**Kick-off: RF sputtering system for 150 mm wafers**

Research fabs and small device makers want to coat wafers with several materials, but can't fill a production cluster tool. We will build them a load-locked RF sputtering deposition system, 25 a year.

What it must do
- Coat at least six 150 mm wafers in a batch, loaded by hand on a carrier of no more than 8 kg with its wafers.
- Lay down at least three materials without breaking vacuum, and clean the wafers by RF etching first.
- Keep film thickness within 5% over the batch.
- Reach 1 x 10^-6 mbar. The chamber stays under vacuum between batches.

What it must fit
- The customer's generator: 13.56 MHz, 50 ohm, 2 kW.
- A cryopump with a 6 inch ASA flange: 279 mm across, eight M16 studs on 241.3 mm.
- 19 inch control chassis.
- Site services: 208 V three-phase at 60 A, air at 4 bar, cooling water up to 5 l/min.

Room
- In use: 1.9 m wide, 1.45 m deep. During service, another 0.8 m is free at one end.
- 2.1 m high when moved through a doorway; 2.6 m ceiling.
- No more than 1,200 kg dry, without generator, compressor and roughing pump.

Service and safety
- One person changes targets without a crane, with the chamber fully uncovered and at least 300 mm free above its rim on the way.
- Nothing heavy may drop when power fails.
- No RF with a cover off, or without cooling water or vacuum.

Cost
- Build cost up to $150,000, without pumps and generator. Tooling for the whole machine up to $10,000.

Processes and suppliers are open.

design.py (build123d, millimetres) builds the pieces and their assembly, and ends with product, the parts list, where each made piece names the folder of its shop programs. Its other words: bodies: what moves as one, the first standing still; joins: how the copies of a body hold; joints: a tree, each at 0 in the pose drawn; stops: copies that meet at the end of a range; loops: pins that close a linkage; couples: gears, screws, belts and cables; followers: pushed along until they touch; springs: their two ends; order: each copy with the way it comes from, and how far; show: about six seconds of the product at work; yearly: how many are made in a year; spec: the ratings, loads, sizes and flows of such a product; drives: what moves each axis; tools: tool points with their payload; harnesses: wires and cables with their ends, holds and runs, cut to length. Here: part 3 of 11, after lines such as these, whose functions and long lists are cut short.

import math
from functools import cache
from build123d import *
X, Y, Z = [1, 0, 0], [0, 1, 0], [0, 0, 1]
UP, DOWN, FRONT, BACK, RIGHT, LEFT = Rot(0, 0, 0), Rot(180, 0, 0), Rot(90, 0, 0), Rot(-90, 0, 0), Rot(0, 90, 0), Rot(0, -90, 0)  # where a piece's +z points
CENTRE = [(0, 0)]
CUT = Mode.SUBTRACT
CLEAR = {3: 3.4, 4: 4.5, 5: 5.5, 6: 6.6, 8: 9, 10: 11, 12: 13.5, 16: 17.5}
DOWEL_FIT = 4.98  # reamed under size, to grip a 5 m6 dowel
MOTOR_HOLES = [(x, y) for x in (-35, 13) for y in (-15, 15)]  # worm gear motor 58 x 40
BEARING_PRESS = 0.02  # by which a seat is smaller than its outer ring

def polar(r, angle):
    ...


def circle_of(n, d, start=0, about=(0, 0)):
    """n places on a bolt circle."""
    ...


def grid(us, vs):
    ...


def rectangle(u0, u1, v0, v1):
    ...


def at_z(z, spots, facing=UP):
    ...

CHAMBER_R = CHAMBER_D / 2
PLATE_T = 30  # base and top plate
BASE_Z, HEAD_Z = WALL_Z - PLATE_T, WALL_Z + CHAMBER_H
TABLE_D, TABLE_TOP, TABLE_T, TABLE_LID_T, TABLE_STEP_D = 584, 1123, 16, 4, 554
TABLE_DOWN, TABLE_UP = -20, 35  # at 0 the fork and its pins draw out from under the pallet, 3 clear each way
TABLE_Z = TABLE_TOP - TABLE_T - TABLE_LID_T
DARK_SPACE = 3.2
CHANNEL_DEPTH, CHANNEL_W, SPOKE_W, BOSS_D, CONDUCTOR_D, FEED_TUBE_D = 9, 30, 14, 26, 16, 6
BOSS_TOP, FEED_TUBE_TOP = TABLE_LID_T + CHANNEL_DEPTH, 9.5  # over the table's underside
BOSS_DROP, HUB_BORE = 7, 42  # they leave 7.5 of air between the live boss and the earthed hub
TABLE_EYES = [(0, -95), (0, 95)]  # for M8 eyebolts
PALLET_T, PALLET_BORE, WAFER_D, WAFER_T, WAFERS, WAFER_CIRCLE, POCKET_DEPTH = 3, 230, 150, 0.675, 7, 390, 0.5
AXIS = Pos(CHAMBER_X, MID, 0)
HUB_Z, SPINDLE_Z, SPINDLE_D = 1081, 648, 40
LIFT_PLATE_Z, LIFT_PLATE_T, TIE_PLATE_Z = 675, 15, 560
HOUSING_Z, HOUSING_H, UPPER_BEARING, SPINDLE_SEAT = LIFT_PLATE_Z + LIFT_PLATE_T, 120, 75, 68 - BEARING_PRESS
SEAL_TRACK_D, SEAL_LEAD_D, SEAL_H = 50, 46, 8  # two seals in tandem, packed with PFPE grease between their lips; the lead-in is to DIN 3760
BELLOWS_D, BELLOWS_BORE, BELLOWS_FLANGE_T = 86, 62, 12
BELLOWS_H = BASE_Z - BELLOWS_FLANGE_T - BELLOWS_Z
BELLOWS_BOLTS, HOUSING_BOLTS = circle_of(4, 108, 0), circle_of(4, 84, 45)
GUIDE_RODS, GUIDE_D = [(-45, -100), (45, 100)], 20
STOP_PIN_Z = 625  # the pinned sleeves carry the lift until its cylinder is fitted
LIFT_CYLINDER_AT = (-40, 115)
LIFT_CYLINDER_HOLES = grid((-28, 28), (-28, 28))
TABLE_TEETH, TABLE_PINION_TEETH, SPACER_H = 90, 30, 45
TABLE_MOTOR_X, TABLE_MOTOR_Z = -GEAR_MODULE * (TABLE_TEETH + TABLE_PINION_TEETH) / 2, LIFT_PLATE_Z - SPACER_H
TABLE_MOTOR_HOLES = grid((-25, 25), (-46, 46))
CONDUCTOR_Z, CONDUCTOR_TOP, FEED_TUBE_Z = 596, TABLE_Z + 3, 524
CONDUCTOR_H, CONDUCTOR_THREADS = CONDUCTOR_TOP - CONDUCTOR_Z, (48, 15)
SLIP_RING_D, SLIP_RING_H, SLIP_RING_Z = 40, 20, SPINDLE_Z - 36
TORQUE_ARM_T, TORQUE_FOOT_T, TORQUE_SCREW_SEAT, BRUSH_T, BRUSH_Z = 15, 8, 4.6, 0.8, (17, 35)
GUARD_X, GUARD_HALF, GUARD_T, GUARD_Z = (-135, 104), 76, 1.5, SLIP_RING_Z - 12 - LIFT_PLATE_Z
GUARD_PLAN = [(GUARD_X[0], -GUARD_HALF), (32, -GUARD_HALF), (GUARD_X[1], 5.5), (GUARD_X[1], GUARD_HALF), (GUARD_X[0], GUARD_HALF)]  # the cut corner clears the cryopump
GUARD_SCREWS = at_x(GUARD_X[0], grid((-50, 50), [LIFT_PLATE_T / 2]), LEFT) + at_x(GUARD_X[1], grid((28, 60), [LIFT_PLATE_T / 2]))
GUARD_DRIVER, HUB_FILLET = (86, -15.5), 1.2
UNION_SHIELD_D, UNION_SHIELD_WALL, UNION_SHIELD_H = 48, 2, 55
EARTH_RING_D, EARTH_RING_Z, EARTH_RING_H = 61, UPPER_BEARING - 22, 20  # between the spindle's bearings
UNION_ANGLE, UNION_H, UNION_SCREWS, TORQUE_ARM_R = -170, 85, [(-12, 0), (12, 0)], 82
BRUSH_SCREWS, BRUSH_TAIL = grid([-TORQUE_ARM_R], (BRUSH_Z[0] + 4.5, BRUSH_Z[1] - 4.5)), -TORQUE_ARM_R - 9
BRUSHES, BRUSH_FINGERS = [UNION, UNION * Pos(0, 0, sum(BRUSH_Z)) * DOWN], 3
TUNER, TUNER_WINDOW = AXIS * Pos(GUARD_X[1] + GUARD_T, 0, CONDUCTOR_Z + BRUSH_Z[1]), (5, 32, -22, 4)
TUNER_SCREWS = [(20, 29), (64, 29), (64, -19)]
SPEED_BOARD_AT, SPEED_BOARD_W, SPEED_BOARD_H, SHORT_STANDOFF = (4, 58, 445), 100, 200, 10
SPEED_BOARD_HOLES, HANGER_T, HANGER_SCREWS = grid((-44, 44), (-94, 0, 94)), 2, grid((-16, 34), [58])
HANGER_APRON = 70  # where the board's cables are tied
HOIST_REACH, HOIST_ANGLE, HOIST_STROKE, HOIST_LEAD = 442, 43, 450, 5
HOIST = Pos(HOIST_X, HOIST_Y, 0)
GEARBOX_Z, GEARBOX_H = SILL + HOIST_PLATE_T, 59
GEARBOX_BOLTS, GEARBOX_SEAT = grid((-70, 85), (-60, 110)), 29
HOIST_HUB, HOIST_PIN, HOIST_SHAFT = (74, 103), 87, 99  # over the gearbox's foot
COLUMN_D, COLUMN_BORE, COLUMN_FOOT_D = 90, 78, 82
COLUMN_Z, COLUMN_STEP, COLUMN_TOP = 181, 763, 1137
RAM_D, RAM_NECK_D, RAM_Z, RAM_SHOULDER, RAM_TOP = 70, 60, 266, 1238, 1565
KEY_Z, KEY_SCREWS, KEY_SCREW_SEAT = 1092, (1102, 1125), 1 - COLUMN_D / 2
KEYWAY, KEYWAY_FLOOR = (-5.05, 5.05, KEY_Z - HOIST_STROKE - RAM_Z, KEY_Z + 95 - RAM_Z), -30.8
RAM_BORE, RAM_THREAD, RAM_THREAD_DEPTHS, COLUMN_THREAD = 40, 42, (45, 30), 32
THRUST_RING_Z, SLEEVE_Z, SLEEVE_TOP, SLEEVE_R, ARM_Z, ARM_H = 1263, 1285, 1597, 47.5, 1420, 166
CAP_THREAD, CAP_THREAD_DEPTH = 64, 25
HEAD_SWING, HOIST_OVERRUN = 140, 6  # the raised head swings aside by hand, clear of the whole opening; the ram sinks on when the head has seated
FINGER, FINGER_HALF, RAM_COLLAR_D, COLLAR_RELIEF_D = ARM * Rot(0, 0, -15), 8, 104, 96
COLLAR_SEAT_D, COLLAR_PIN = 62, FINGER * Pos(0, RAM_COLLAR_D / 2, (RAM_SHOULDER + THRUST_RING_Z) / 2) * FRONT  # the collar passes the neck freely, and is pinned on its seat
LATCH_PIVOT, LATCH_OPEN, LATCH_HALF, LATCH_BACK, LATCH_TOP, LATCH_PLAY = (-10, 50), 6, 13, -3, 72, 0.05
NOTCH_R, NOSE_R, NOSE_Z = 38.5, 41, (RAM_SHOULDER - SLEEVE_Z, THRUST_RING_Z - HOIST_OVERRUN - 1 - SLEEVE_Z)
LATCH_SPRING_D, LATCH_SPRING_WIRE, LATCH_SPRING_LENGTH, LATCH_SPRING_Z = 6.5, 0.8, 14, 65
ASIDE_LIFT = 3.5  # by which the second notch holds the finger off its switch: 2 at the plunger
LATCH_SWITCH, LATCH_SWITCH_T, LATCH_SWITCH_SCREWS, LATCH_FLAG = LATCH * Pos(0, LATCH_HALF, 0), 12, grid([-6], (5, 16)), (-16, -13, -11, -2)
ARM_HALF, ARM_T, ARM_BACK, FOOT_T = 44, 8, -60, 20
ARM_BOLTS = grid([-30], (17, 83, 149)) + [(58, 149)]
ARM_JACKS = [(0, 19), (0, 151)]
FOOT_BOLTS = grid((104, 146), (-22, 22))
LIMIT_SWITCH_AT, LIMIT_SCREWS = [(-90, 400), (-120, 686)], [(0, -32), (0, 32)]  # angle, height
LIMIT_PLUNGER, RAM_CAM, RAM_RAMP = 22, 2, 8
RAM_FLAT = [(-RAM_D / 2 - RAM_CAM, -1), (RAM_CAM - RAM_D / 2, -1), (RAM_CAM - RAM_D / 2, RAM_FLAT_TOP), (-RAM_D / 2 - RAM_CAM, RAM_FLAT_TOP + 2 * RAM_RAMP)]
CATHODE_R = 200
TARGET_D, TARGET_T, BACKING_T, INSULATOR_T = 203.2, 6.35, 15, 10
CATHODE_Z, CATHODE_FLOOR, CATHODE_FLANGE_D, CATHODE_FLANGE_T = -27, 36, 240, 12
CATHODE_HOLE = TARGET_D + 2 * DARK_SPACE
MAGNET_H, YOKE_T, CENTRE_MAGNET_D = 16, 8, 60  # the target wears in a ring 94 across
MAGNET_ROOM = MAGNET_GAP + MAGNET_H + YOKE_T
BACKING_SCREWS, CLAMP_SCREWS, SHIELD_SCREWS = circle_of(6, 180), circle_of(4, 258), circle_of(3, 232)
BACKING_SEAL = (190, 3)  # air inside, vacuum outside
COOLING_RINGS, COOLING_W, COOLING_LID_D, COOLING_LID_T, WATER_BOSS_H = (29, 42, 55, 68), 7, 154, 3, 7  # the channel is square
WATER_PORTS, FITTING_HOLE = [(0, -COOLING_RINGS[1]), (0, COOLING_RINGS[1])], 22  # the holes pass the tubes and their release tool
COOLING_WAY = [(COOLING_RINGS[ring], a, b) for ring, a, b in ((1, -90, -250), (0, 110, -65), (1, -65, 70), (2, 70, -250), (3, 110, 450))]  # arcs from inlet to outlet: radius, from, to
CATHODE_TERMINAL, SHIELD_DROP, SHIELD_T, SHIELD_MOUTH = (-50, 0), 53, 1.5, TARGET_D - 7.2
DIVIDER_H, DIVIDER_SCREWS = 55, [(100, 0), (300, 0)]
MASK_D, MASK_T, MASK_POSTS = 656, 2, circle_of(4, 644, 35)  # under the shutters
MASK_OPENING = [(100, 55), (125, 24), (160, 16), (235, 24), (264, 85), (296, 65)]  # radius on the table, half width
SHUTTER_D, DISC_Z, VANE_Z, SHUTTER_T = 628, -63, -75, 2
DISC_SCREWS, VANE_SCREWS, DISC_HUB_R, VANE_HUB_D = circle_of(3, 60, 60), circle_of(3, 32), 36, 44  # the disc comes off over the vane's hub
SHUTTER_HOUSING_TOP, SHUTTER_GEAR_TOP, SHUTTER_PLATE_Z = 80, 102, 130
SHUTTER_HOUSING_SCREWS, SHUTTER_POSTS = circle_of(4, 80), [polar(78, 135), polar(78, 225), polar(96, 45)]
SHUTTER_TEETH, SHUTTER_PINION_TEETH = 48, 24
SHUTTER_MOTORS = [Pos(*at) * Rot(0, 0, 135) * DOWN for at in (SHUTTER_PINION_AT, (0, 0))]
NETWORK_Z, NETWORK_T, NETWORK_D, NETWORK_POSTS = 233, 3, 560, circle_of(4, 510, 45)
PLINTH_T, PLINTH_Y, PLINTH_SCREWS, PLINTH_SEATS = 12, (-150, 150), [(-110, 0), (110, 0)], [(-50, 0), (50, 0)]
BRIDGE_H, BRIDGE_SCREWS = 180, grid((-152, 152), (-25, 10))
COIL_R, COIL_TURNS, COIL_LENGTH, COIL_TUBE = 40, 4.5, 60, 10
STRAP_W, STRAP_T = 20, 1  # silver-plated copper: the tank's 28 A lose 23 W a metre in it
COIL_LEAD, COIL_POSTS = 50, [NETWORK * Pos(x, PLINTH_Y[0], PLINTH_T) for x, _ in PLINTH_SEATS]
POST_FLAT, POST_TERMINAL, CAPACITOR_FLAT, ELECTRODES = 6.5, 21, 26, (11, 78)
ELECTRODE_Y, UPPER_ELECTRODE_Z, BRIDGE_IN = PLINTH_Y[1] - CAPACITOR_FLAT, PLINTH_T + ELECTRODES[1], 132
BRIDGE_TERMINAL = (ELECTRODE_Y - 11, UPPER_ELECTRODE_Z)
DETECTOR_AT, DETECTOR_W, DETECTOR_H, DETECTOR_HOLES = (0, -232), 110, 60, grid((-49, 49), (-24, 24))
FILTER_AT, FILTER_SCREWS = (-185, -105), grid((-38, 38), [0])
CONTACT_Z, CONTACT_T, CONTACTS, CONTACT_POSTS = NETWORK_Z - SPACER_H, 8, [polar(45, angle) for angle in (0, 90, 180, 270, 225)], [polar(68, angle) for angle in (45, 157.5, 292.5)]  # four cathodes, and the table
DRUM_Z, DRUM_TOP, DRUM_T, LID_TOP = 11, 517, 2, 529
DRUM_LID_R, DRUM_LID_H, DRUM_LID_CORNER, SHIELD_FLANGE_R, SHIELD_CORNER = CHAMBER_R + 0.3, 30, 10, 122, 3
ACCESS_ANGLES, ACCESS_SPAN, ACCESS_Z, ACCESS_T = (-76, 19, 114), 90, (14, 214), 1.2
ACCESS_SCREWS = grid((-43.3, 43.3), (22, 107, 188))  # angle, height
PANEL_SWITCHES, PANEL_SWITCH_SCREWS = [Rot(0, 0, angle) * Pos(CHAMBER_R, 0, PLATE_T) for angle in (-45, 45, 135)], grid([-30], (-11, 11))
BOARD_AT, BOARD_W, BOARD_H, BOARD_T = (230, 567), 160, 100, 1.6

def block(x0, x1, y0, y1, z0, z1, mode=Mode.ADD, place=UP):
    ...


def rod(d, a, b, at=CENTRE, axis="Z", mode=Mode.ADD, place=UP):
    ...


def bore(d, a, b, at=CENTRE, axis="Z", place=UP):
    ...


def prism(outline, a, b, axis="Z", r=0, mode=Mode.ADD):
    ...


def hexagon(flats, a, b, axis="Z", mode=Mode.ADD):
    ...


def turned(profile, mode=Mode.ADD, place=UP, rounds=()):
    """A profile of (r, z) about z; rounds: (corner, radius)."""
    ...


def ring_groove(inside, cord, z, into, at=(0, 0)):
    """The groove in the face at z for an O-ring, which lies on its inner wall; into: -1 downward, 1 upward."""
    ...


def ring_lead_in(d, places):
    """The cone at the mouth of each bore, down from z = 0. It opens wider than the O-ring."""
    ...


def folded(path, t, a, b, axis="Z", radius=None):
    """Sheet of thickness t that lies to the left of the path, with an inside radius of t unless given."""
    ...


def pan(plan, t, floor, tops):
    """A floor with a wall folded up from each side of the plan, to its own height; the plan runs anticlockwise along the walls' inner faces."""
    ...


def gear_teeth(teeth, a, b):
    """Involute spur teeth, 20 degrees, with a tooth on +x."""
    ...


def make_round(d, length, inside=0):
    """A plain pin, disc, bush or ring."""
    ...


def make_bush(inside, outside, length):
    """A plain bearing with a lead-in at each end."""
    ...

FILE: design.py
# ---------- Table, spindle and lift ----------


def make_table():
    """Water runs out from the centre, round the ring under the wafers both ways, and back."""
    with BuildPart() as table:
        turned([(0, 0), (TABLE_D / 2, 0), (TABLE_D / 2, 3), (TABLE_STEP_D / 2, 3), (TABLE_STEP_D / 2, TABLE_T), (PALLET_BORE / 2, TABLE_T), (PALLET_BORE / 2, TABLE_T - 3), (0, TABLE_T - 3)])
        turned(rectangle((WAFER_CIRCLE - CHANNEL_W) / 2, (WAFER_CIRCLE + CHANNEL_W) / 2, 0, CHANNEL_DEPTH), CUT)
        block(-WAFER_CIRCLE / 2, WAFER_CIRCLE / 2, -SPOKE_W / 2, SPOKE_W / 2, 0, CHANNEL_DEPTH, CUT)
        bore(BOSS_D, 0, CHANNEL_DEPTH)
        bore(8, 0, TABLE_T, TABLE_EYES)
    return table.part


def make_channel_lid():
    with BuildPart() as lid:
        rod(TABLE_D, 0, TABLE_LID_T)
        bore(BOSS_D, 0, TABLE_LID_T)
    return lid.part


def make_table_boss():
    """Leads the feed tube into one spoke of the channel, and the other spoke into the conductor round that tube."""
    with BuildPart() as boss:
        rod(32, -BOSS_DROP, 0)
        rod(BOSS_D - 0.06, 0, BOSS_TOP)
        chamfer(boss.edges().group_by(Axis.Z)[-1], 0.8)
        bore(CONDUCTOR_D, -BOSS_DROP, 7)
        bore(FEED_TUBE_D, 7, BOSS_TOP)
        prism(rectangle(-FEED_TUBE_D / 2, BOSS_D, -4, 4), FEED_TUBE_TOP, BOSS_TOP, r=3, mode=CUT)
        block(-BOSS_D, -4.5, -BOSS_D, BOSS_D, TABLE_LID_T + 0.5, BOSS_TOP, CUT)
    return boss.part


def make_table_feed_tube():
    return make_round(FEED_TUBE_D, TABLE_Z + FEED_TUBE_TOP - FEED_TUBE_Z, FEED_TUBE_D - 1)


def make_pallet():
    with BuildPart() as pallet:
        rod(TABLE_D, 0, PALLET_T)
        bore(PALLET_BORE, 0, PALLET_T)
        bore(WAFER_D + 1, PALLET_T - POCKET_DEPTH, PALLET_T, circle_of(WAFERS, WAFER_CIRCLE))  # pockets for SEMI M1 wafers
    return pallet.part


def make_wafer():
    with BuildPart() as wafer:
        rod(WAFER_D, 0, WAFER_T)
        block(math.sqrt(WAFER_D ** 2 - 57.5 ** 2) / 2, WAFER_D, -40, 40, 0, WAFER_T, CUT)
    return wafer.part


def make_table_insulator():
    with BuildPart() as insulator:
        rod(110, 0, 10)
        bore(32.5, 0, 10)
        ring_groove(60, 3, 0, 1)
        ring_groove(60, 3, 10, -1)
    return insulator.part


def make_spindle_hub():
    top = TABLE_Z - DARK_SPACE - 2 - HUB_Z
    with BuildPart() as hub:
        turned([(HUB_BORE / 2, 6), (22.5, 6), (22.5, 0), (80, 0), (80, top), (55.1, top), (55.1, TABLE_Z - 10 - HUB_Z), (HUB_BORE / 2, TABLE_Z - 10 - HUB_Z)])
    return hub.part


def make_table_shield():
    with BuildPart() as shield:
        rod(TABLE_D, 0, 2)
        bore(130, 0, 2)
    return shield.part


def make_spindle():
    shoulder, top, r = HOUSING_Z + UPPER_BEARING + 15 - SPINDLE_Z, HUB_Z + 6 - SPINDLE_Z, SPINDLE_D / 2
    with BuildPart() as spindle:
        turned([(12, 0), (r - 1, 0), (r, 1), (r, shoulder), (SEAL_LEAD_D / 2, shoulder), (SEAL_TRACK_D / 2, shoulder + 6), (SEAL_TRACK_D / 2, top - 6), (22.5, top - 6), (22.5, top), (12, top)])
        block(r - 1, r, -10, 10, 14, 28, CUT)
    return spindle.part


def make_conductor_sleeve():
    with BuildPart() as sleeve:
        rod(38, -8, 0)
        rod(23.6, 0, TABLE_Z - BOSS_DROP - 1 - SPINDLE_Z)
        bore(CONDUCTOR_D + 1, -8, TABLE_Z - SPINDLE_Z)
    return sleeve.part


def make_table_conductor():
    """Carries RF and water, and draws the table down on its insulator."""
    with BuildPart() as conductor:
        rod(CONDUCTOR_D, 0, CONDUCTOR_H)
        chamfer(conductor.edges().filter_by(GeomType.CIRCLE), 1)
        bore(10, 0, CONDUCTOR_H)
    return conductor.part


def make_slip_ring():
    """Locks the draw nut, and takes the RF from the brush."""
    with BuildPart() as ring:
        rod(SLIP_RING_D, 0, SLIP_RING_H)
        chamfer(ring.edges().filter_by(GeomType.CIRCLE), 0.5)
        bore(CONDUCTOR_D, 0, SLIP_RING_H)
        bore(3, 0, 5, circle_of(2, 32))  # for a pin spanner
    return ring.part


def make_table_brush():
    """A slit leaf that reaches past the slip ring, one on each side, drawn as fitted. It is made BRUSH_SET straighter, and so presses with 6 N."""
    knee = Vector(12 - TORQUE_ARM_R, TORQUE_ARM_T / 2)
    slope = math.degrees(math.asin((SLIP_RING_D / 2 - 0.2) / knee.length) - math.asin(knee.Y / knee.length))
    with BuildPart() as brush:
        folded([(BRUSH_TAIL, knee.Y), knee, knee + Vector(*polar(78, slope))], BRUSH_T, *BRUSH_Z, radius=2)
        bore(CLEAR[4], 0, 10, BRUSH_SCREWS, "Y")
        for k in range(1, BRUSH_FINGERS):
            z = BRUSH_Z[0] + k * (BRUSH_Z[1] - BRUSH_Z[0] + 0.9) / BRUSH_FINGERS
            block(knee.X + 15, SLIP_RING_D, 0, SLIP_RING_D, z - 0.9, z, CUT)
    return brush.part


def make_table_tuner():
    """Its face at x = 0 lies on the guard, and its two straps reach in under the brushes' screws."""
    face = TORQUE_ARM_T / 2 + BRUSH_T
    with BuildPart() as case:
        prism(rectangle(2, 88, -45, 39), 0, 110, "X", r=3)
        rod(20, -75, -45, [(55, 48)])
        for brush in BRUSHES:
            block(-TORQUE_ARM_R - 30, 6 - TORQUE_ARM_R, face, face + BRUSH_T, *BRUSH_Z, place=TUNER.inverse() * brush)
            bore(CLEAR[4], face, face + BRUSH_T, BRUSH_SCREWS, "Y", TUNER.inverse() * brush)
        bore(4, 0, 10, TUNER_SCREWS, "X")
    return case.part


def make_union_rotor():
    with BuildPart() as rotor:
        hexagon(24, -6, 12)
        rod(16, -50, -6)
        bore(16, 0, 12)
        bore(10, -50, 0)
    return rotor.part


def make_union_body():
    with BuildPart() as body:
        rod(42, -UNION_H, -7)
        bore(4, -UNION_H, 10 - UNION_H, UNION_SCREWS)
        rod(14, 15, 40, [(0, -62), (0, -77)], "Y")
        bore(16.1, -50, -7)
        bore(10, -67, -50)
        bore(FEED_TUBE_D + 0.1, -72, -67)
        bore(10, -82, -72)
        bore(8, 0, 40, [(0, -62), (0, -77)], "Y")
    return body.part


def make_torque_arm():
    """Keeps the union from turning, and insulates the brush."""
    top, low, r = LIFT_PLATE_Z - CONDUCTOR_Z, -UNION_H - TORQUE_FOOT_T, TORQUE_ARM_R
    with BuildPart() as arm:
        prism([(20, low), (20, -UNION_H), (9 - r, -UNION_H), (9 - r, top), (-9 - r, top), (-9 - r, low)], -TORQUE_ARM_T / 2, TORQUE_ARM_T / 2, "Y", r=3)
        bore(6, top - 16, top, [(-r, 0)])
        bore(4, -TORQUE_ARM_T / 2, TORQUE_ARM_T / 2, BRUSH_SCREWS, "Y")
        bore(CLEAR[4], low, -UNION_H, UNION_SCREWS)
    return arm.part


def make_spindle_housing():
    seat = SPINDLE_SEAT / 2
    with BuildPart() as housing:
        turned([(seat, 1), (34.5, 0), (49, 0), (49, HOUSING_H - 14), (62, HOUSING_H - 14), (62, HOUSING_H), (34.5, HOUSING_H), (seat, HOUSING_H - 1.5), (seat, UPPER_BEARING),
                (EARTH_RING_D / 2, UPPER_BEARING), (EARTH_RING_D / 2, EARTH_RING_Z), (29, EARTH_RING_Z), (29, 18), (30, 18), (30, 15), (seat, 15)])
        bore(6, HOUSING_H - 14, HOUSING_H, circle_of(4, 108, 45))
        bore(6, 0, 14, HOUSING_BOLTS)
    return housing.part


def make_table_bellows():
    return make_round(BELLOWS_D, BELLOWS_H, BELLOWS_BORE)


def make_bellows_flange():
    """Seals with its face at z = 0; the bellows is welded to its back."""
    with BuildPart() as flange:
        rod(124, 0, BELLOWS_FLANGE_T)
        bore(60, 0, BELLOWS_FLANGE_T)
        bore(CLEAR[6], 0, BELLOWS_FLANGE_T, BELLOWS_BOLTS)
        ring_groove(80, 4, 0, 1)
    return flange.part


def make_lift_plate():
    with BuildPart() as plate:
        prism([GUARD_PLAN[0], (-65, -128), (-15, -128), *GUARD_PLAN[2:4], (75, 135), (-65, 135), GUARD_PLAN[4]], 0, LIFT_PLATE_T, r=10)
        bore(60, 0, LIFT_PLATE_T)
        bore(28, 0, LIFT_PLATE_T, GUIDE_RODS)
        bore(CLEAR[6], 0, LIFT_PLATE_T, HOUSING_BOLTS + [polar(-TORQUE_ARM_R, UNION_ANGLE)] + [(TABLE_MOTOR_X + x, y) for x, y in TABLE_MOTOR_HOLES])
        bore(13, LIFT_PLATE_T - TORQUE_SCREW_SEAT, LIFT_PLATE_T, [polar(-TORQUE_ARM_R, UNION_ANGLE)])
        bore(CLEAR[10], 0, LIFT_PLATE_T, [LIFT_CYLINDER_AT])
        bore(4, LIFT_PLATE_T - 12, LIFT_PLATE_T, [(GUARD_X[0] - x, y) for x, y in PANEL_SWITCH_SCREWS])
        for place in GUARD_SCREWS:
            bore(4, -11, 0, place=place)
    return plate.part


def make_gear_guard():
    """An earthed pan under the lift plate, round the gears and the live slip ring and brush."""
    union, floor, corner = Rot(0, 0, UNION_ANGLE), (GUARD_Z, GUARD_Z + GUARD_T), Vector(GUARD_PLAN[2]) - Vector(GUARD_PLAN[1])
    tuner = (AXIS * Pos(0, 0, LIFT_PLATE_Z)).inverse() * TUNER
    with BuildPart() as guard:
        pan(GUARD_PLAN, GUARD_T, GUARD_Z, (-1, -1, LIFT_PLATE_T, -1, LIFT_PLATE_T))
        block(GUARD_X[0] - GUARD_T, GUARD_X[0], -12, 12, 0, LIFT_PLATE_T + 28)  # the tab for the guard's switch
        prism(rectangle(TABLE_MOTOR_X - 38, TABLE_MOTOR_X + 38, -57, 57), *floor, r=6, mode=CUT)
        bore(SLIP_RING_D, *floor)
        block(-9.5 - TORQUE_ARM_R, 9.5 - TORQUE_ARM_R, -8, 8, *floor, CUT, union)  # torque arm
        block(-GUARD_T, 0, *TUNER_WINDOW, CUT, tuner)
        bore(CLEAR[4], -GUARD_T, 0, TUNER_SCREWS, "X", tuner)
        with BuildSketch(Plane((*GUARD_DRIVER, CONDUCTOR_Z - LIFT_PLATE_Z + sum(BRUSH_Z) / 2), x_dir=Z, z_dir=corner.cross(Vector(Z)))) as slot:  # passes a screwdriver, but no finger
            SlotOverall(20, 10)
        extrude(slot.sketch, 5, both=True, mode=CUT)
        for place in GUARD_SCREWS:
            bore(CLEAR[4], 0, GUARD_T, place=place)
    return guard.part


def make_union_shield():
    """Carries the guard on down over the union's live rotor, 1 clear of its insulating body."""
    return make_round(UNION_SHIELD_D, UNION_SHIELD_H, UNION_SHIELD_D - 2 * UNION_SHIELD_WALL)


def make_earth_ring():
    """Its 24 fingers wipe the spindle, and take the table shield's RF current past the bearings."""
    r, tip, t = EARTH_RING_D / 2 + 0.1, SPINDLE_D / 2 - 0.3, 0.3
    with BuildPart() as ring:
        turned([(r - t, 0), (r, 0), (r, EARTH_RING_H), (r - 3, EARTH_RING_H), (tip, 4), (tip, 2), (tip + t, 2), (tip + t, 3.9), (r - 2.8, EARTH_RING_H - t), (r - t, EARTH_RING_H - t)])
        for angle in range(0, 180, 15):
            block(2 - r, r - 2, -0.5, 0.5, 0, EARTH_RING_H, CUT, Rot(0, 0, angle))
        block(0, r, -0.5, 0.5, 0, EARTH_RING_H, CUT)  # it is rolled from strip, and springs out against the bore
    return ring.part


def make_guide_bush():
    with BuildPart() as bush:
        turned([(10.03, 0), (13.5, 0), (14.03, 1), (14.03, LIFT_PLATE_T), (17, LIFT_PLATE_T), (17, 90), (10.03, 90)])
    return bush.part


def make_guide_rod():
    """Hangs from the base plate; its shoulder is the lift's upper stop."""
    length, stop = BASE_Z - TIE_PLATE_Z - LIFT_PLATE_T, BASE_Z - LIFT_PLATE_Z - 90 - TABLE_UP
    with BuildPart() as guide:
        turned([(0, -length), (GUIDE_D / 2 - 1, -length), (GUIDE_D / 2, 1 - length), (GUIDE_D / 2, -stop), (13, -stop), (13, 0), (4.7, 0), (4.7, 3), (6, 3), (6, 14), (5, 15), (0, 15)])
        bore(8, -length, 26 - length)
        bore(6, -13, 13, [(0, -30)], "X")  # for a tommy bar
        bore(DOWEL_FIT, -13, 13, [(0, STOP_PIN_Z - BASE_Z)], "X")
    return guide.part


def make_stop_sleeve():
    with BuildPart() as sleeve:
        turned(rectangle(GUIDE_D / 2 + 0.5, 13.5, 0, LIFT_PLATE_Z + TABLE_DOWN - TIE_PLATE_Z - LIFT_PLATE_T))
        bore(5.1, -14, 14, [(0, STOP_PIN_Z - TIE_PLATE_Z - LIFT_PLATE_T)], "X")
    return sleeve.part

def make_tie_plate():
    with BuildPart() as plate:
        prism([(-65, -120), (-22, -120), (-5, -45), (-26, -25), (-26, 30), (65, 50), (65, 120), (5, 158), (-82, 158), (-82, 72), (-48, 58), (-48, -58), (-65, -75)], 0, LIFT_PLATE_T, r=8)
        bore(CLEAR[8], 0, LIFT_PLATE_T, GUIDE_RODS + [(LIFT_CYLINDER_AT[0] + x, LIFT_CYLINDER_AT[1] + y) for x, y in LIFT_CYLINDER_HOLES])
        bore(24, 0, LIFT_PLATE_T, [LIFT_CYLINDER_AT])
        bore(4, 0, 11, HANGER_SCREWS)
    return plate.part


def make_board_hanger():
    """Carries the speed board under the tie plate."""
    x, y, z = SPEED_BOARD_AT
    face = y + SHORT_STANDOFF
    with BuildPart() as hanger:
        folded([(face - 18, TIE_PLATE_Z - HANGER_T), (face, TIE_PLATE_Z - HANGER_T), (face, z - SPEED_BOARD_H / 2 - HANGER_APRON)], HANGER_T, x - SPEED_BOARD_W / 2, x + SPEED_BOARD_W / 2, "X")
        bore(CLEAR[4], TIE_PLATE_Z - HANGER_T, TIE_PLATE_Z, HANGER_SCREWS)
        bore(4, face, face + HANGER_T, SPEED_BOARD_HOLES, "Y", Pos(x, 0, z))
    return hanger.part


def make_board(w, h, holes):
    with BuildPart() as board:
        prism(rectangle(-w / 2, w / 2, -h / 2, h / 2), 0, BOARD_T)
        bore(4.3, 0, BOARD_T, holes)
    return board.part


def make_speed_board():
    return make_board(SPEED_BOARD_W, SPEED_BOARD_H, SPEED_BOARD_HOLES)


def make_lift_cylinder_body():
    with BuildPart() as body:
        prism(rectangle(-38, 38, -38, 38), -150, 0, r=8)
        bore(20.1, -130, 0)
        bore(8, -22, 0, LIFT_CYLINDER_HOLES)
    return body.part


def make_lift_cylinder_rod():
    with BuildPart() as piston:
        rod(20, TIE_PLATE_Z - 100 - LIFT_PLATE_Z, 0)
        bore(10, -28, 0)
    return piston.part


def make_table_gear():
    top = HOUSING_Z - SPINDLE_Z - 2
    with BuildPart() as gear:
        gear_teeth(TABLE_TEETH, 0, 12)
        turned([(0, 0), (35, 0), (35, 12), (29, 12), (29, 24), (24, 24), (24, top), (0, top)], rounds=[(3, HUB_FILLET), (5, HUB_FILLET)])
        bore(SPINDLE_D, 0, HOUSING_Z - SPINDLE_Z)
        bore(5, 0, 30, [(0, 18)], "X")
    return gear.part


def make_table_pinion():
    with BuildPart() as pinion:
        gear_teeth(TABLE_PINION_TEETH, 14, 26)
        turned([(0, 0), (14, 0), (14, 14), (18, 14), (18, 26), (0, 26)], rounds=[(2, HUB_FILLET)])
        bore(12, 0, 26)
        bore(5, 0, 15, [(0, 7)], "X")
    return pinion.part


def make_table_motor_case():
    with BuildPart() as case:
        prism(rectangle(-36, 36, -55, 55), -70, 0, r=8)
        rod(72, -250, -70)
        for angle in range(0, 180, 15):
            block(-40, 40, -1.5, 1.5, -235, -85, place=Rot(0, 0, angle))
        bore(12.1, -50, 0)
        bore(6, -14, 0, TABLE_MOTOR_HOLES)
    return case.part


def make_table_motor_shaft():
    with BuildPart() as shaft:
        rod(12, -50, 32)
        block(5, 7, -6, 6, 6, 32, CUT)
    return shaft.part

# ---------- Hoist ----------


def make_hoist_gearbox():
    with BuildPart() as case:
        prism(rectangle(-85, 100, -94, 130), 0, GEARBOX_H, r=14)
        fillet(case.edges().group_by(Axis.Z)[-1], 5)
        rod(104, 130, 320, [(35, 62)], "Y")
        bore(COLUMN_FOOT_D, COLUMN_Z - GEARBOX_Z, GEARBOX_H)
        bore(20.1, 10, GEARBOX_H)
        bore(CLEAR[10], 0, GEARBOX_H, GEARBOX_BOLTS)
        bore(18, GEARBOX_SEAT, GEARBOX_H, GEARBOX_BOLTS)
    return case.part


def make_hoist_motor_shaft():
    with BuildPart() as shaft:
        rod(20, 10, HOIST_HUB[0])
        rod(16, HOIST_HUB[0], HOIST_SHAFT)
        bore(5, -10, 10, [(0, HOIST_PIN)], "X")
    return shaft.part


def make_hoist_screw():
    with BuildPart() as screw:
        rod(26, *HOIST_HUB)
        rod(24, HOIST_SHAFT, 690)
        bore(16, HOIST_HUB[0], HOIST_SHAFT)
        bore(DOWEL_FIT, -13, 13, [(0, HOIST_PIN)], "X")
    return screw.part


def make_hoist_nut():
    with BuildPart() as nut:
        hexagon(55, -12, 0)
        rod(42, 0, 40)
        bore(24.1, -12, 40)
    return nut.part


def make_lower_column():
    with BuildPart() as column:
        turned(rectangle(36.5, COLUMN_FOOT_D / 2, 0, COLUMN_STEP + 12 - COLUMN_Z))
        radial_holes(4, [(angle, z + dz - COLUMN_Z) for angle, z in LIMIT_SWITCH_AT for _, dz in LIMIT_SCREWS], 30, 50)
        radial_holes(10, [(angle, z + LIMIT_PLUNGER - COLUMN_Z) for angle, z in LIMIT_SWITCH_AT], 30, 50)
    return column.part


def make_column_lock_ring():
    with BuildPart() as ring:
        turned([(COLUMN_FOOT_D / 2, 0), (47, 0), (47, 9), (46, 10), (COLUMN_FOOT_D / 2, 10)])
    return ring.part


def make_upper_column():
    high, screws = COLUMN_TOP - COLUMN_STEP, [(0, z - COLUMN_STEP) for z in KEY_SCREWS]
    with BuildPart() as column:
        turned([(COLUMN_FOOT_D / 2, 0), (COLUMN_D / 2, 0), (COLUMN_D / 2, high), (COLUMN_BORE / 2, high), (COLUMN_BORE / 2, 12), (COLUMN_FOOT_D / 2, 12)])
        bore(CLEAR[6], -50, -30, screws, "Y")
        bore(13, -50, KEY_SCREW_SEAT, screws, "Y")
    return column.part


def make_ram_bush():
    return make_bush(RAM_D + 0.08, COLUMN_BORE + 0.04, 50)


def make_ram_key():
    with BuildPart() as key:
        prism(rectangle(-5, 5, 0, 43), -38.6, -31, "Y", r=4.9)
        bore(6, -40, -30, [(0, z - KEY_Z) for z in KEY_SCREWS], "Y")
    return key.part


def make_ram():
    shoulder, top, neck = RAM_SHOULDER - RAM_Z, RAM_TOP - RAM_Z, RAM_NECK_D / 2
    seat, collar = COLLAR_SEAT_D / 2, THRUST_RING_Z - RAM_Z
    with BuildPart() as ram:
        turned([(RAM_BORE / 2, 0), (RAM_D / 2 - RAM_CAM - 0.5, 0), (RAM_D / 2, RAM_RAMP), (RAM_D / 2, shoulder), (seat, shoulder), (seat, collar - 3), (neck, collar - 0.5),
                (neck, top - 3), (neck - 1, top), (RAM_BORE / 2, top)])
        bore(DOWEL_FIT, 0, RAM_COLLAR_D / 2, place=(HOIST * Pos(0, 0, RAM_Z)).inverse() * COLLAR_PIN)
        bore(RAM_THREAD, 0, RAM_THREAD_DEPTHS[0])
        bore(RAM_THREAD, top - RAM_THREAD_DEPTHS[1], top)  # for a lifting eye
        prism(rectangle(*KEYWAY), -40, KEYWAY_FLOOR, "Y", r=5, mode=CUT)
        prism(RAM_FLAT, -RAM_D / 2, RAM_D / 2, "X", mode=CUT)
    return ram.part


def make_ram_collar():
    """The lifted finger runs in the relieved sector, and drops into a notch at either end: right home with the head over the chamber, onto a land with it swung aside."""
    high, half, aside = THRUST_RING_Z - RAM_SHOULDER, FINGER_HALF + LATCH_PLAY, Rot(0, 0, HEAD_SWING - 90)
    with BuildPart() as collar:
        add(make_bush(COLLAR_SEAT_D - 0.06, RAM_COLLAR_D, high))
        with BuildSketch() as relief:
            Polygon((0, 0), *[polar(RAM_COLLAR_D, 180 + HEAD_SWING * k / 2) for k in range(3)], align=None)
            Circle(COLLAR_RELIEF_D / 2, mode=CUT)
            with Locations((-NOTCH_R - 2 * half, 0)):
                RectangleRounded(4 * half, 2 * half, 2.6)
            with Locations(*[aside * Pos(*at) for at in grid((2.8 - half, half - 2.8), [-NOTCH_R - ASIDE_LIFT - 2 * half])]):
                RectangleRounded(5.6, 4 * half, 2.6)
            with Locations(aside):
                Polygon(*rectangle(-half / 2, half / 2, -RAM_COLLAR_D, -NOSE_R - ASIDE_LIFT), align=None)
        extrude(relief.sketch, high, dir=Z, mode=CUT)
        bore(DOWEL_FIT, 0, RAM_COLLAR_D, [(0, high / 2)], "Y")
    return collar.part


def make_thrust_ring():
    return make_bush(RAM_NECK_D + 0.2, 94, SLEEVE_Z - THRUST_RING_Z)


def make_hoist_sleeve():
    """Stands on the thrust ring by the head's weight alone, so that the hoist can't pull the head down."""
    step, top, inside = ARM_Z - SLEEVE_Z, SLEEVE_TOP - SLEEVE_Z, RAM_NECK_D / 2 + 0.03
    with BuildPart() as sleeve:
        turned([(inside, 1), (inside + 1, 0), (SLEEVE_R, 0), (SLEEVE_R, step), (36, step), (36, top - 1), (35, top), (inside, top)])
        bore(CAP_THREAD - 2, top - CAP_THREAD_DEPTH - 4, top)
        bore(CAP_THREAD, top - CAP_THREAD_DEPTH, top)
    return sleeve.part


def make_latch_bracket():
    """A channel on the sleeve, whose cheeks take the finger's side load."""
    with BuildPart() as bracket:
        prism([(0, 0), (0, LATCH_TOP), (LATCH_BACK - 1, LATCH_TOP), (-16, 58), (-16, 0)], -LATCH_HALF, LATCH_HALF, "Y")
        block(-16, LATCH_BACK, -FINGER_HALF - LATCH_PLAY, FINGER_HALF + LATCH_PLAY, 0, LATCH_TOP, CUT)
        bore(DOWEL_FIT, -LATCH_HALF, LATCH_HALF, [LATCH_PIVOT], "Y")
        bore(4, 0, LATCH_HALF, LATCH_SWITCH_SCREWS, "Y")
    return bracket.part


def make_index_finger():
    """Latches the head's swing. A thumb on its sprung tail lifts the nose out of the collar's notch."""
    nose, back = SLEEVE_R - NOSE_R, LATCH_BACK
    tail = back - (LATCH_TOP - LATCH_PIVOT[1]) * math.tan(math.radians(LATCH_OPEN))
    with BuildPart() as finger:
        prism([(nose, NOSE_Z[0]), (nose, NOSE_Z[1]), (back, NOSE_Z[1]), (back, LATCH_PIVOT[1]), (tail, LATCH_TOP), (-22, LATCH_TOP), (-22, 38), (-16, 28), (-16, NOSE_Z[0])], -FINGER_HALF, FINGER_HALF, "Y")
        for corner, r in (((back, 0, NOSE_Z[1]), 3.2), ((-16, 0, 28), 8)):
            fillet(finger.edges().filter_by(Axis.Y).sort_by_distance(corner)[0], r)
        prism(rectangle(*LATCH_FLAG), FINGER_HALF, LATCH_HALF + 7, "Y")  # presses the latch switch
        bore(5.1, -FINGER_HALF, FINGER_HALF, [LATCH_PIVOT], "Y")
        bore(LATCH_SPRING_D + 1, back - LATCH_SPRING_LENGTH, back, [(0, LATCH_SPRING_Z)], "X")
    return finger.part


def make_latch_spring():
    return make_round(LATCH_SPRING_D, LATCH_SPRING_LENGTH, LATCH_SPRING_D - 2 * LATCH_SPRING_WIRE)


def make_latch_switch():
    """Its plunger is drawn pressed in, 0.5 past its switching point."""
    with BuildPart() as switch:
        prism(rectangle(-11, -1, -11, 22), 0, LATCH_SWITCH_T, "Y", r=1)
        rod(4, LATCH_FLAG[1] + 0.02, -11, [(4, sum(LATCH_FLAG[2:]) / 2)], "X")
        bore(CLEAR[4], 0, LATCH_SWITCH_T, LATCH_SWITCH_SCREWS, "Y")
    return switch.part


def make_hoist_block():
    with BuildPart() as head:
        block(ARM_BACK, 72, -ARM_HALF, ARM_HALF, 0, ARM_H)
        rod(82, ARM_H, SLEEVE_TOP - ARM_Z)
        bore(72.06, 0, SLEEVE_TOP - ARM_Z)
        for side in (-1, 1):
            bore(10, side * ARM_HALF, side * (ARM_HALF - 17), ARM_BOLTS, "Y")
        bore(8, ARM_BACK, -30, ARM_JACKS, "X")
    return head.part


def make_ram_cap():
    """Screws into the sleeve, over the ram's greased neck."""
    r = CAP_THREAD / 2
    with BuildPart() as cap:
        turned([(0, -22), (r - 1, -22), (r, -21), (r, -3), (r - 1.5, -3), (r - 1.5, 0), (40, 0), (40, 18), (39, 19), (0, 19)])
        bore(6, 11, 19, [(-28, 0), (28, 0)])  # for a pin spanner
    return cap.part


def make_arm_plate():
    foot, skirt = HEAD_Z + PLATE_T + FOOT_T - ARM_Z, HEAD_Z + DRUM_Z + 2 - ARM_Z
    with BuildPart() as plate:
        prism([(ARM_BACK, 0), (48, 0), (48, skirt), (80, skirt), (80, foot), (155, foot), (155, 60), (100, ARM_H), (ARM_BACK, ARM_H)], 0, ARM_T, "Y", r=3)
        bore(CLEAR[10], 0, ARM_T, ARM_BOLTS, "Y")
    return plate.part


def make_arm_web():
    with BuildPart() as web:
        block(0, 5, -ARM_HALF, ARM_HALF, 0, ARM_Z + ARM_H - HEAD_Z - DRUM_Z - 5)
    return web.part


def make_arm_foot():
    with BuildPart() as foot:
        prism(rectangle(90, 162, -58, 58), 0, FOOT_T, r=3)
        bore(CLEAR[10], 0, FOOT_T, FOOT_BOLTS)
    return foot.part


def make_hoist_limit_switch():
    with BuildPart() as switch:
        prism(rectangle(-18, 18, -42, 42), -31, 0, "Y", r=3)
        bore(CLEAR[4], -31, 0, LIMIT_SCREWS, "Y")
        bore(8, -31, -12, LIMIT_SCREWS, "Y")
        turned(rectangle(0, 3.5, 0, (COLUMN_FOOT_D - RAM_D) / 2 - 0.02), place=Pos(0, 0, LIMIT_PLUNGER) * BACK, rounds=[(2, 3)])  # the plunger, drawn pressed in
    return switch.part

# ---------- Top plate and cathodes ----------


def radial_holes(d, spots, r0, r1):
    for angle, z in spots:
        bore(d, r0, r1, [(0, z)], "X", Rot(0, 0, angle))


def radial_places(spots, r):
    return [Rot(0, 0, angle) * Pos(r, 0, z) * RIGHT for angle, z in spots]


def make_top_plate():
    spigot = CHAMBER_R - DRUM_T - 0.2
    with BuildPart() as plate:
        turned([(16, 0), (CHAMBER_R - 1, 0), (CHAMBER_R, 1), (CHAMBER_R, DRUM_Z), (spigot, DRUM_Z), (spigot, PLATE_T - 1), (spigot - 1, PLATE_T), (16, PLATE_T)])
        for k in range(4):
            cathode = Rot(0, 0, 90 * k) * Pos(CATHODE_R, 0, 0)
            bore(CATHODE_HOLE, 0, PLATE_T, place=cathode)
            bore(6, PLATE_T - 16, PLATE_T, CLAMP_SCREWS, place=cathode)
            bore(4, 0, 10, SHIELD_SCREWS, place=cathode)
            bore(4, 0, 10, DIVIDER_SCREWS, place=Rot(0, 0, 45 + 90 * k))
        bore(6, PLATE_T - 17, PLATE_T, SHUTTER_HOUSING_SCREWS + NETWORK_POSTS)
        bore(5, PLATE_T - 12, PLATE_T, SHUTTER_POSTS)
        bore(4, 0, 10, MASK_POSTS)
        bore(10, PLATE_T - 25, PLATE_T, FOOT_BOLTS, place=Rot(0, 0, HOIST_ANGLE) * Pos(-HOIST_REACH, 0, 0))
        bore(10, PLATE_T - 20, PLATE_T, circle_of(4, 410, 45))  # for eyebolts
        for switch in PANEL_SWITCHES:
            bore(4, -12, 0, PANEL_SWITCH_SCREWS, place=switch)
        radial_holes(4, [(mid + angle, z) for mid in ACCESS_ANGLES for angle, z in ACCESS_SCREWS if z < PLATE_T], CHAMBER_R - 14, CHAMBER_R)
    return plate.part


def make_cathode_body():
    """The magnets lie dry in the lower room; both rooms are open to the air."""
    flange, r = PLATE_T + INSULATOR_T - CATHODE_Z, TARGET_D / 2
    with BuildPart() as body:
        turned([(0, MAGNET_ROOM), (78, MAGNET_ROOM), (78, 0), (r, 0), (r, flange), (CATHODE_FLANGE_D / 2, flange), (CATHODE_FLANGE_D / 2, flange + CATHODE_FLANGE_T),
                (r - 4.6, flange + CATHODE_FLANGE_T), (r - 4.6, CATHODE_FLOOR), (0, CATHODE_FLOOR)])
        ring_groove(*BACKING_SEAL, 0, 1)
        bore(CLEAR[6], 0, CATHODE_FLOOR, BACKING_SCREWS)
        bore(FITTING_HOLE, 0, CATHODE_FLOOR, WATER_PORTS)
        bore(4, MAGNET_ROOM, CATHODE_FLOOR, [CATHODE_TERMINAL])
    return body.part


def make_magnet_yoke():
    with BuildPart() as yoke:
        rod(155.8, 0, YOKE_T)
        bore(FITTING_HOLE, 0, YOKE_T, WATER_PORTS)
    return yoke.part


def make_backing_plate():
    """3 l/min run at 1 m/s through 1.1 m of channel behind the target's race track: at 4 kW the plate stands 25 K over the water."""
    lid = BACKING_T - COOLING_LID_T
    starts = [polar(r, a) for r, a, _ in COOLING_WAY[1:]] + WATER_PORTS[1:]
    with BuildPart() as plate:
        rod(TARGET_D, 0, BACKING_T)
        bore(COOLING_LID_D, lid, BACKING_T)
        for (r, a, b), onward in zip(COOLING_WAY, starts):
            with BuildSketch(Plane.XZ.rotated((0, 0, min(a, b)))):
                Polygon(*rectangle(r - COOLING_W / 2, r + COOLING_W / 2, lid - COOLING_W, lid), align=None)
            revolve(axis=Axis.Z, revolution_arc=abs(b - a), mode=CUT)
            with BuildSketch(Plane.XY.offset(lid)):
                SlotCenterPoint((Vector(polar(r, b)) + Vector(onward)) / 2, onward, COOLING_W)
            extrude(amount=-COOLING_W, mode=CUT)
        bore(COOLING_W, lid - COOLING_W, lid, WATER_PORTS[:1])
        bore(6, BACKING_T - 12, BACKING_T, BACKING_SCREWS)
    return plate.part


def make_cooling_lid():
    """Brazed into the backing plate, over its channel."""
    with BuildPart() as lid:
        rod(COOLING_LID_D - 0.3, -COOLING_LID_T, 0)
        rod(20, 0, WATER_BOSS_H, WATER_PORTS)
        bore(12, -COOLING_LID_T, WATER_BOSS_H, WATER_PORTS)
    return lid.part


def make_target():
    return make_round(TARGET_D, TARGET_T)


def make_water_fitting():
    with BuildPart() as fitting:
        rod(12, -9, 0)
        rod(16, 0, 24)
        hexagon(17, 0, 7)
        bore(7, -9, 24)
    return fitting.part


def make_cathode_insulator():
    with BuildPart() as insulator:
        turned(rectangle(TARGET_D / 2 + 0.2, CATHODE_FLANGE_D / 2, 0, INSULATOR_T))
        ring_groove(220, 4, 0, 1)
        ring_groove(220, 4, INSULATOR_T, -1)
    return insulator.part


def make_cathode_clamp_ring():
    step = INSULATOR_T + CATHODE_FLANGE_T
    with BuildPart() as ring:
        turned([(CATHODE_FLANGE_D / 2 + 0.2, 0), (138, 0), (138, step + 10), (108, step + 10), (108, step), (CATHODE_FLANGE_D / 2 + 0.2, step)])
        bore(CLEAR[6], 0, step + 10, CLAMP_SCREWS)
    return ring.part


def make_dark_space_shield():
    """Its lip covers the target's rim."""
    r, t, low = CATHODE_HOLE / 2, SHIELD_T, -SHIELD_DROP
    with BuildPart() as shield:
        turned([(SHIELD_MOUTH / 2, low), (r + t, low), (r + t, -t), (SHIELD_FLANGE_R, -t), (SHIELD_FLANGE_R, 0), (r, 0), (r, low + t), (SHIELD_MOUTH / 2, low + t)],
               rounds=[(2, SHIELD_CORNER), (5, SHIELD_CORNER + t), (6, SHIELD_CORNER), (1, SHIELD_CORNER + t)])
        bore(CLEAR[4], -t, 0, SHIELD_SCREWS)
    return shield.part


def make_divider_shield():
    with BuildPart() as divider:
        folded([(18, 0), (-18, 0), (-18, -DIVIDER_H), (18, -DIVIDER_H)], 1.5, 50, 325, "X")
        bore(CLEAR[4], -2, 0, DIVIDER_SCREWS)
        bore(10, -DIVIDER_H, -10, DIVIDER_SCREWS)
    return divider.part


def make_aperture_mask():
    """Each opening is waisted where its target throws most, so that the turning wafers are coated within 5% at the table's middle height."""
    outline = [(x, -y) for x, y in MASK_OPENING] + MASK_OPENING[::-1]
    with BuildSketch() as opening:
        Polygon(*outline, align=None)
        fillet(opening.vertices(), 6)
    with BuildPart() as mask:
        with BuildSketch():
            Circle(MASK_D / 2)
            Circle(50, mode=CUT)
            with PolarLocations(0, 4):
                add(opening.sketch, mode=CUT)
        extrude(amount=MASK_T)
        bore(CLEAR[4], 0, MASK_T, MASK_POSTS)
    return mask.part


def make_shutter_housing():
    top, seat = SHUTTER_HOUSING_TOP - PLATE_T, (37 - BEARING_PRESS) / 2
    with BuildPart() as housing:
        turned([(14.6, 0), (50, 0), (50, 10), (25, 10), (25, top), (19, top), (seat, top - 0.5), (seat, top - 14), (17, top - 14), (17, top - 16), (14.6, top - 16)])
        turned(rectangle(14, 17, 14, 18), CUT)
        ring_groove(60, 3, 0, 1)
        bore(CLEAR[6], 0, 10, SHUTTER_HOUSING_SCREWS)
    return housing.part


def make_shutter_tube():
    low, shoulder, top = DISC_Z + SHUTTER_T, SHUTTER_HOUSING_TOP - 14, SHUTTER_GEAR_TOP
    with BuildPart() as tube:
        turned([(8, low), (DISC_HUB_R, low), (DISC_HUB_R, low + 5), (14.5, low + 5), (14.5, shoulder - 1), (14.2, shoulder), (12.5, shoulder), (12.5, top - 1), (12, top), (8, top), (8, top - 15.5), (6.5, top - 15.5), (6.5, low + 12), (8, low + 12)])
        ring_lead_in(16, at_z(top, CENTRE))
        bore(4, low, low + 5, DISC_SCREWS)
        block(12, 14, -8, 8, SHUTTER_HOUSING_TOP + 2, SHUTTER_HOUSING_TOP + 12, CUT)
    return tube.part


def make_disc_shutter():
    with BuildPart() as disc:
        rod(SHUTTER_D, 0, SHUTTER_T)
        bore(CATHODE_HOLE, 0, SHUTTER_T, [(CATHODE_R, 0)])
        bore(VANE_HUB_D + 2, 0, SHUTTER_T)
        bore(CLEAR[4], 0, SHUTTER_T, DISC_SCREWS)
    return disc.part


def make_vane_shaft():
    low = VANE_Z + SHUTTER_T
    with BuildPart() as shaft:
        rod(VANE_HUB_D, low, low + 5)
        rod(16, low, DISC_Z + SHUTTER_T - 0.1)
        rod(12, low, SHUTTER_GEAR_TOP)
        chamfer(shaft.edges().group_by(Axis.Z)[-1], 0.8)
        rod(8, low, SHUTTER_GEAR_TOP + 14)
        chamfer(shaft.edges().group_by(Axis.Z)[-1], 0.5)
        bore(4, low, low + 5, VANE_SCREWS)
        block(3, 5, -4, 4, SHUTTER_GEAR_TOP + 2, SHUTTER_GEAR_TOP + 14, CUT, Rot(0, 0, 135))
    return shaft.part


def make_vane_shutter():
    with BuildPart() as vane:
        prism([(-28, -22), (CATHODE_R - 40, -105), (CATHODE_R - 40, 105), (-28, 22)], 0, SHUTTER_T, r=8)
        rod(228, 0, SHUTTER_T, [(CATHODE_R, 0)])
        bore(CLEAR[4], 0, SHUTTER_T, VANE_SCREWS)
    return vane.part


def make_shutter_gear():
    with BuildPart() as gear:
        gear_teeth(SHUTTER_TEETH, 12, 22)
        rod(41, 1, 12)
        rod(28.6, 0, 1)
        bore(25, 0, 22)
        bore(5, 0, 21, [(0, 7)], "X")
    return gear.part


def motor_hub(length):
    """A hub for the gear motor's shaft, in the motor's frame, with a set screw on the flat."""
    rod(22, 4, length)
    bore(8, 4, 16)
    bore(4, 0, 12, [(0, 9)], "X")


def make_shutter_pinion():
    face = SHUTTER_PLATE_Z + 3 - SHUTTER_GEAR_TOP
    with BuildPart() as pinion:
        gear_teeth(SHUTTER_PINION_TEETH, face, face + 10)
        motor_hub(face)
    return pinion.part


def motor_seat(place, t):
    """Holes for a gear motor whose face lies at place, on a plate of thickness t."""
    bore(14, 0, t, place=place)
    bore(CLEAR[4], 0, t, MOTOR_HOLES, place=place)


def make_shutter_motor_plate():
    with BuildPart() as plate:
        rod(212, 0, 3)
        bore(CLEAR[5], 0, 3, SHUTTER_POSTS)
        for motor in SHUTTER_MOTORS:
            motor_seat(Pos(0, 0, 3) * motor, 3)
    return plate.part

# ---------- Matching network and target selector ----------
# An L network on a deck over the cathodes


def make_network_deck():
    with BuildPart() as deck:
        rod(NETWORK_D, -NETWORK_T, 0)
        bore(CLEAR[6], -NETWORK_T, 0, NETWORK_POSTS)
        bore(CLEAR[6], -NETWORK_T, 0, CONTACT_POSTS)
        bore(CLEAR[6], -NETWORK_T, 0, [(x, y) for x, _ in PLINTH_SCREWS for y in PLINTH_Y])
        bore(5, -NETWORK_T, 0, BRIDGE_SCREWS, place=Pos(0, PLINTH_Y[1]))
        bore(4, -NETWORK_T, 0, DETECTOR_HOLES, place=Pos(*DETECTOR_AT))
        bore(4, -NETWORK_T, 0, FILTER_SCREWS, place=Pos(*FILTER_AT))
        bore(40, -NETWORK_T, 0, [(x, y) for x, _ in PLINTH_SEATS for y in PLINTH_Y])  # keeps earth from the live screws
        bore(90, -NETWORK_T, 0, [(-190, 0), (190, 0)])  # for cables and cooling air
        bore(80, -NETWORK_T, 0, [(-80, 92)])  # for the selector's strap
        motor_seat(Rot(0, 0, 36) * DOWN, NETWORK_T)
    return deck.part


def make_insulating_plinth():
    with BuildPart() as plinth:
        prism(rectangle(-122, 122, -35, 35), 0, PLINTH_T, r=5)
        bore(CLEAR[6], 0, PLINTH_T, PLINTH_SCREWS + PLINTH_SEATS)
    return plinth.part


def make_capacitor_body():
    with BuildPart() as body:
        turned([(0, 0), (27.5, 0), (27.5, 20), (25, 20), (25, 65), (27.5, 65), (27.5, 90), (14, 98), (14, 115), (0, 115)])
        block(-20, 20, -30, -CAPACITOR_FLAT, 0, 98, CUT)
        bore(4, -CAPACITOR_FLAT, 10 - CAPACITOR_FLAT, grid([0], ELECTRODES), "Y")
        bore(6, 0, 13)
        bore(6.1, 85, 115)
    return body.part


def make_insulating_coupling():
    with BuildPart() as coupling:
        motor_hub(46)
        bore(6, 32, 46)
        bore(4, 0, 12, [(0, 40)], "X")
    return coupling.part


def make_motor_bridge():
    with BuildPart() as bridge:
        folded([(165, 3), (135, 3), (135, BRIDGE_H), (-135, BRIDGE_H), (-135, 3), (-165, 3)], 3, -46, 26, "Y")
        bore(CLEAR[5], 0, 3, BRIDGE_SCREWS)
        bore(4, BRIDGE_IN, BRIDGE_IN + 3, [BRIDGE_TERMINAL], "X", Pos(0, -PLINTH_Y[1]))
        for x, _ in PLINTH_SEATS:
            motor_seat(Pos(x, 0, BRIDGE_H) * Rot(0, 0, 90) * DOWN, 3)
    return bridge.part


def make_coil_post():
    with BuildPart() as post:
        rod(16, 0, 40)
        bore(6, 0, 14)
        bore(COIL_TUBE + 0.1, 29.5, 40)
        block(-8, 8, POST_FLAT, 8, POST_TERMINAL - 7, 40, CUT)
        bore(4, -8, 8, [(0, POST_TERMINAL)], "Y")
    return post.part


def make_series_coil():
    with BuildPart() as coil:
        with BuildLine() as path:
            turns = Helix(COIL_LENGTH / COIL_TURNS, COIL_LENGTH, COIL_R)
            lead = Line(turns @ 0 - Vector(0, COIL_LEAD), turns @ 0)
            Line(turns @ 1, turns @ 1 - Vector(0, COIL_LEAD))
        with BuildSketch(Plane(lead @ 0, z_dir=lead % 0)):
            Circle(COIL_TUBE / 2)
            Circle(COIL_TUBE / 2 - 1, mode=CUT)
        sweep(path=path.wire())
    return coil.part


def make_tank_strap():
    """From a capacitor's lower electrode over the selector's motor to a coil post."""
    post_y, post_z, low = PLINTH_Y[0] + POST_FLAT, PLINTH_T + POST_TERMINAL, PLINTH_T + ELECTRODES[0]
    with BuildPart() as strip:
        folded([(ELECTRODE_Y, low - 8), (ELECTRODE_Y, low + 10), (80, 55), (post_y, 55), (post_y, post_z - 6.5)], STRAP_T, -STRAP_W / 2, STRAP_W / 2, "X")
        bore(CLEAR[4], ELECTRODE_Y - STRAP_T, ELECTRODE_Y, [(0, low)], "Y")
        bore(CLEAR[4], post_y, post_y + STRAP_T, [(0, post_z)], "Y")
    return strip.part
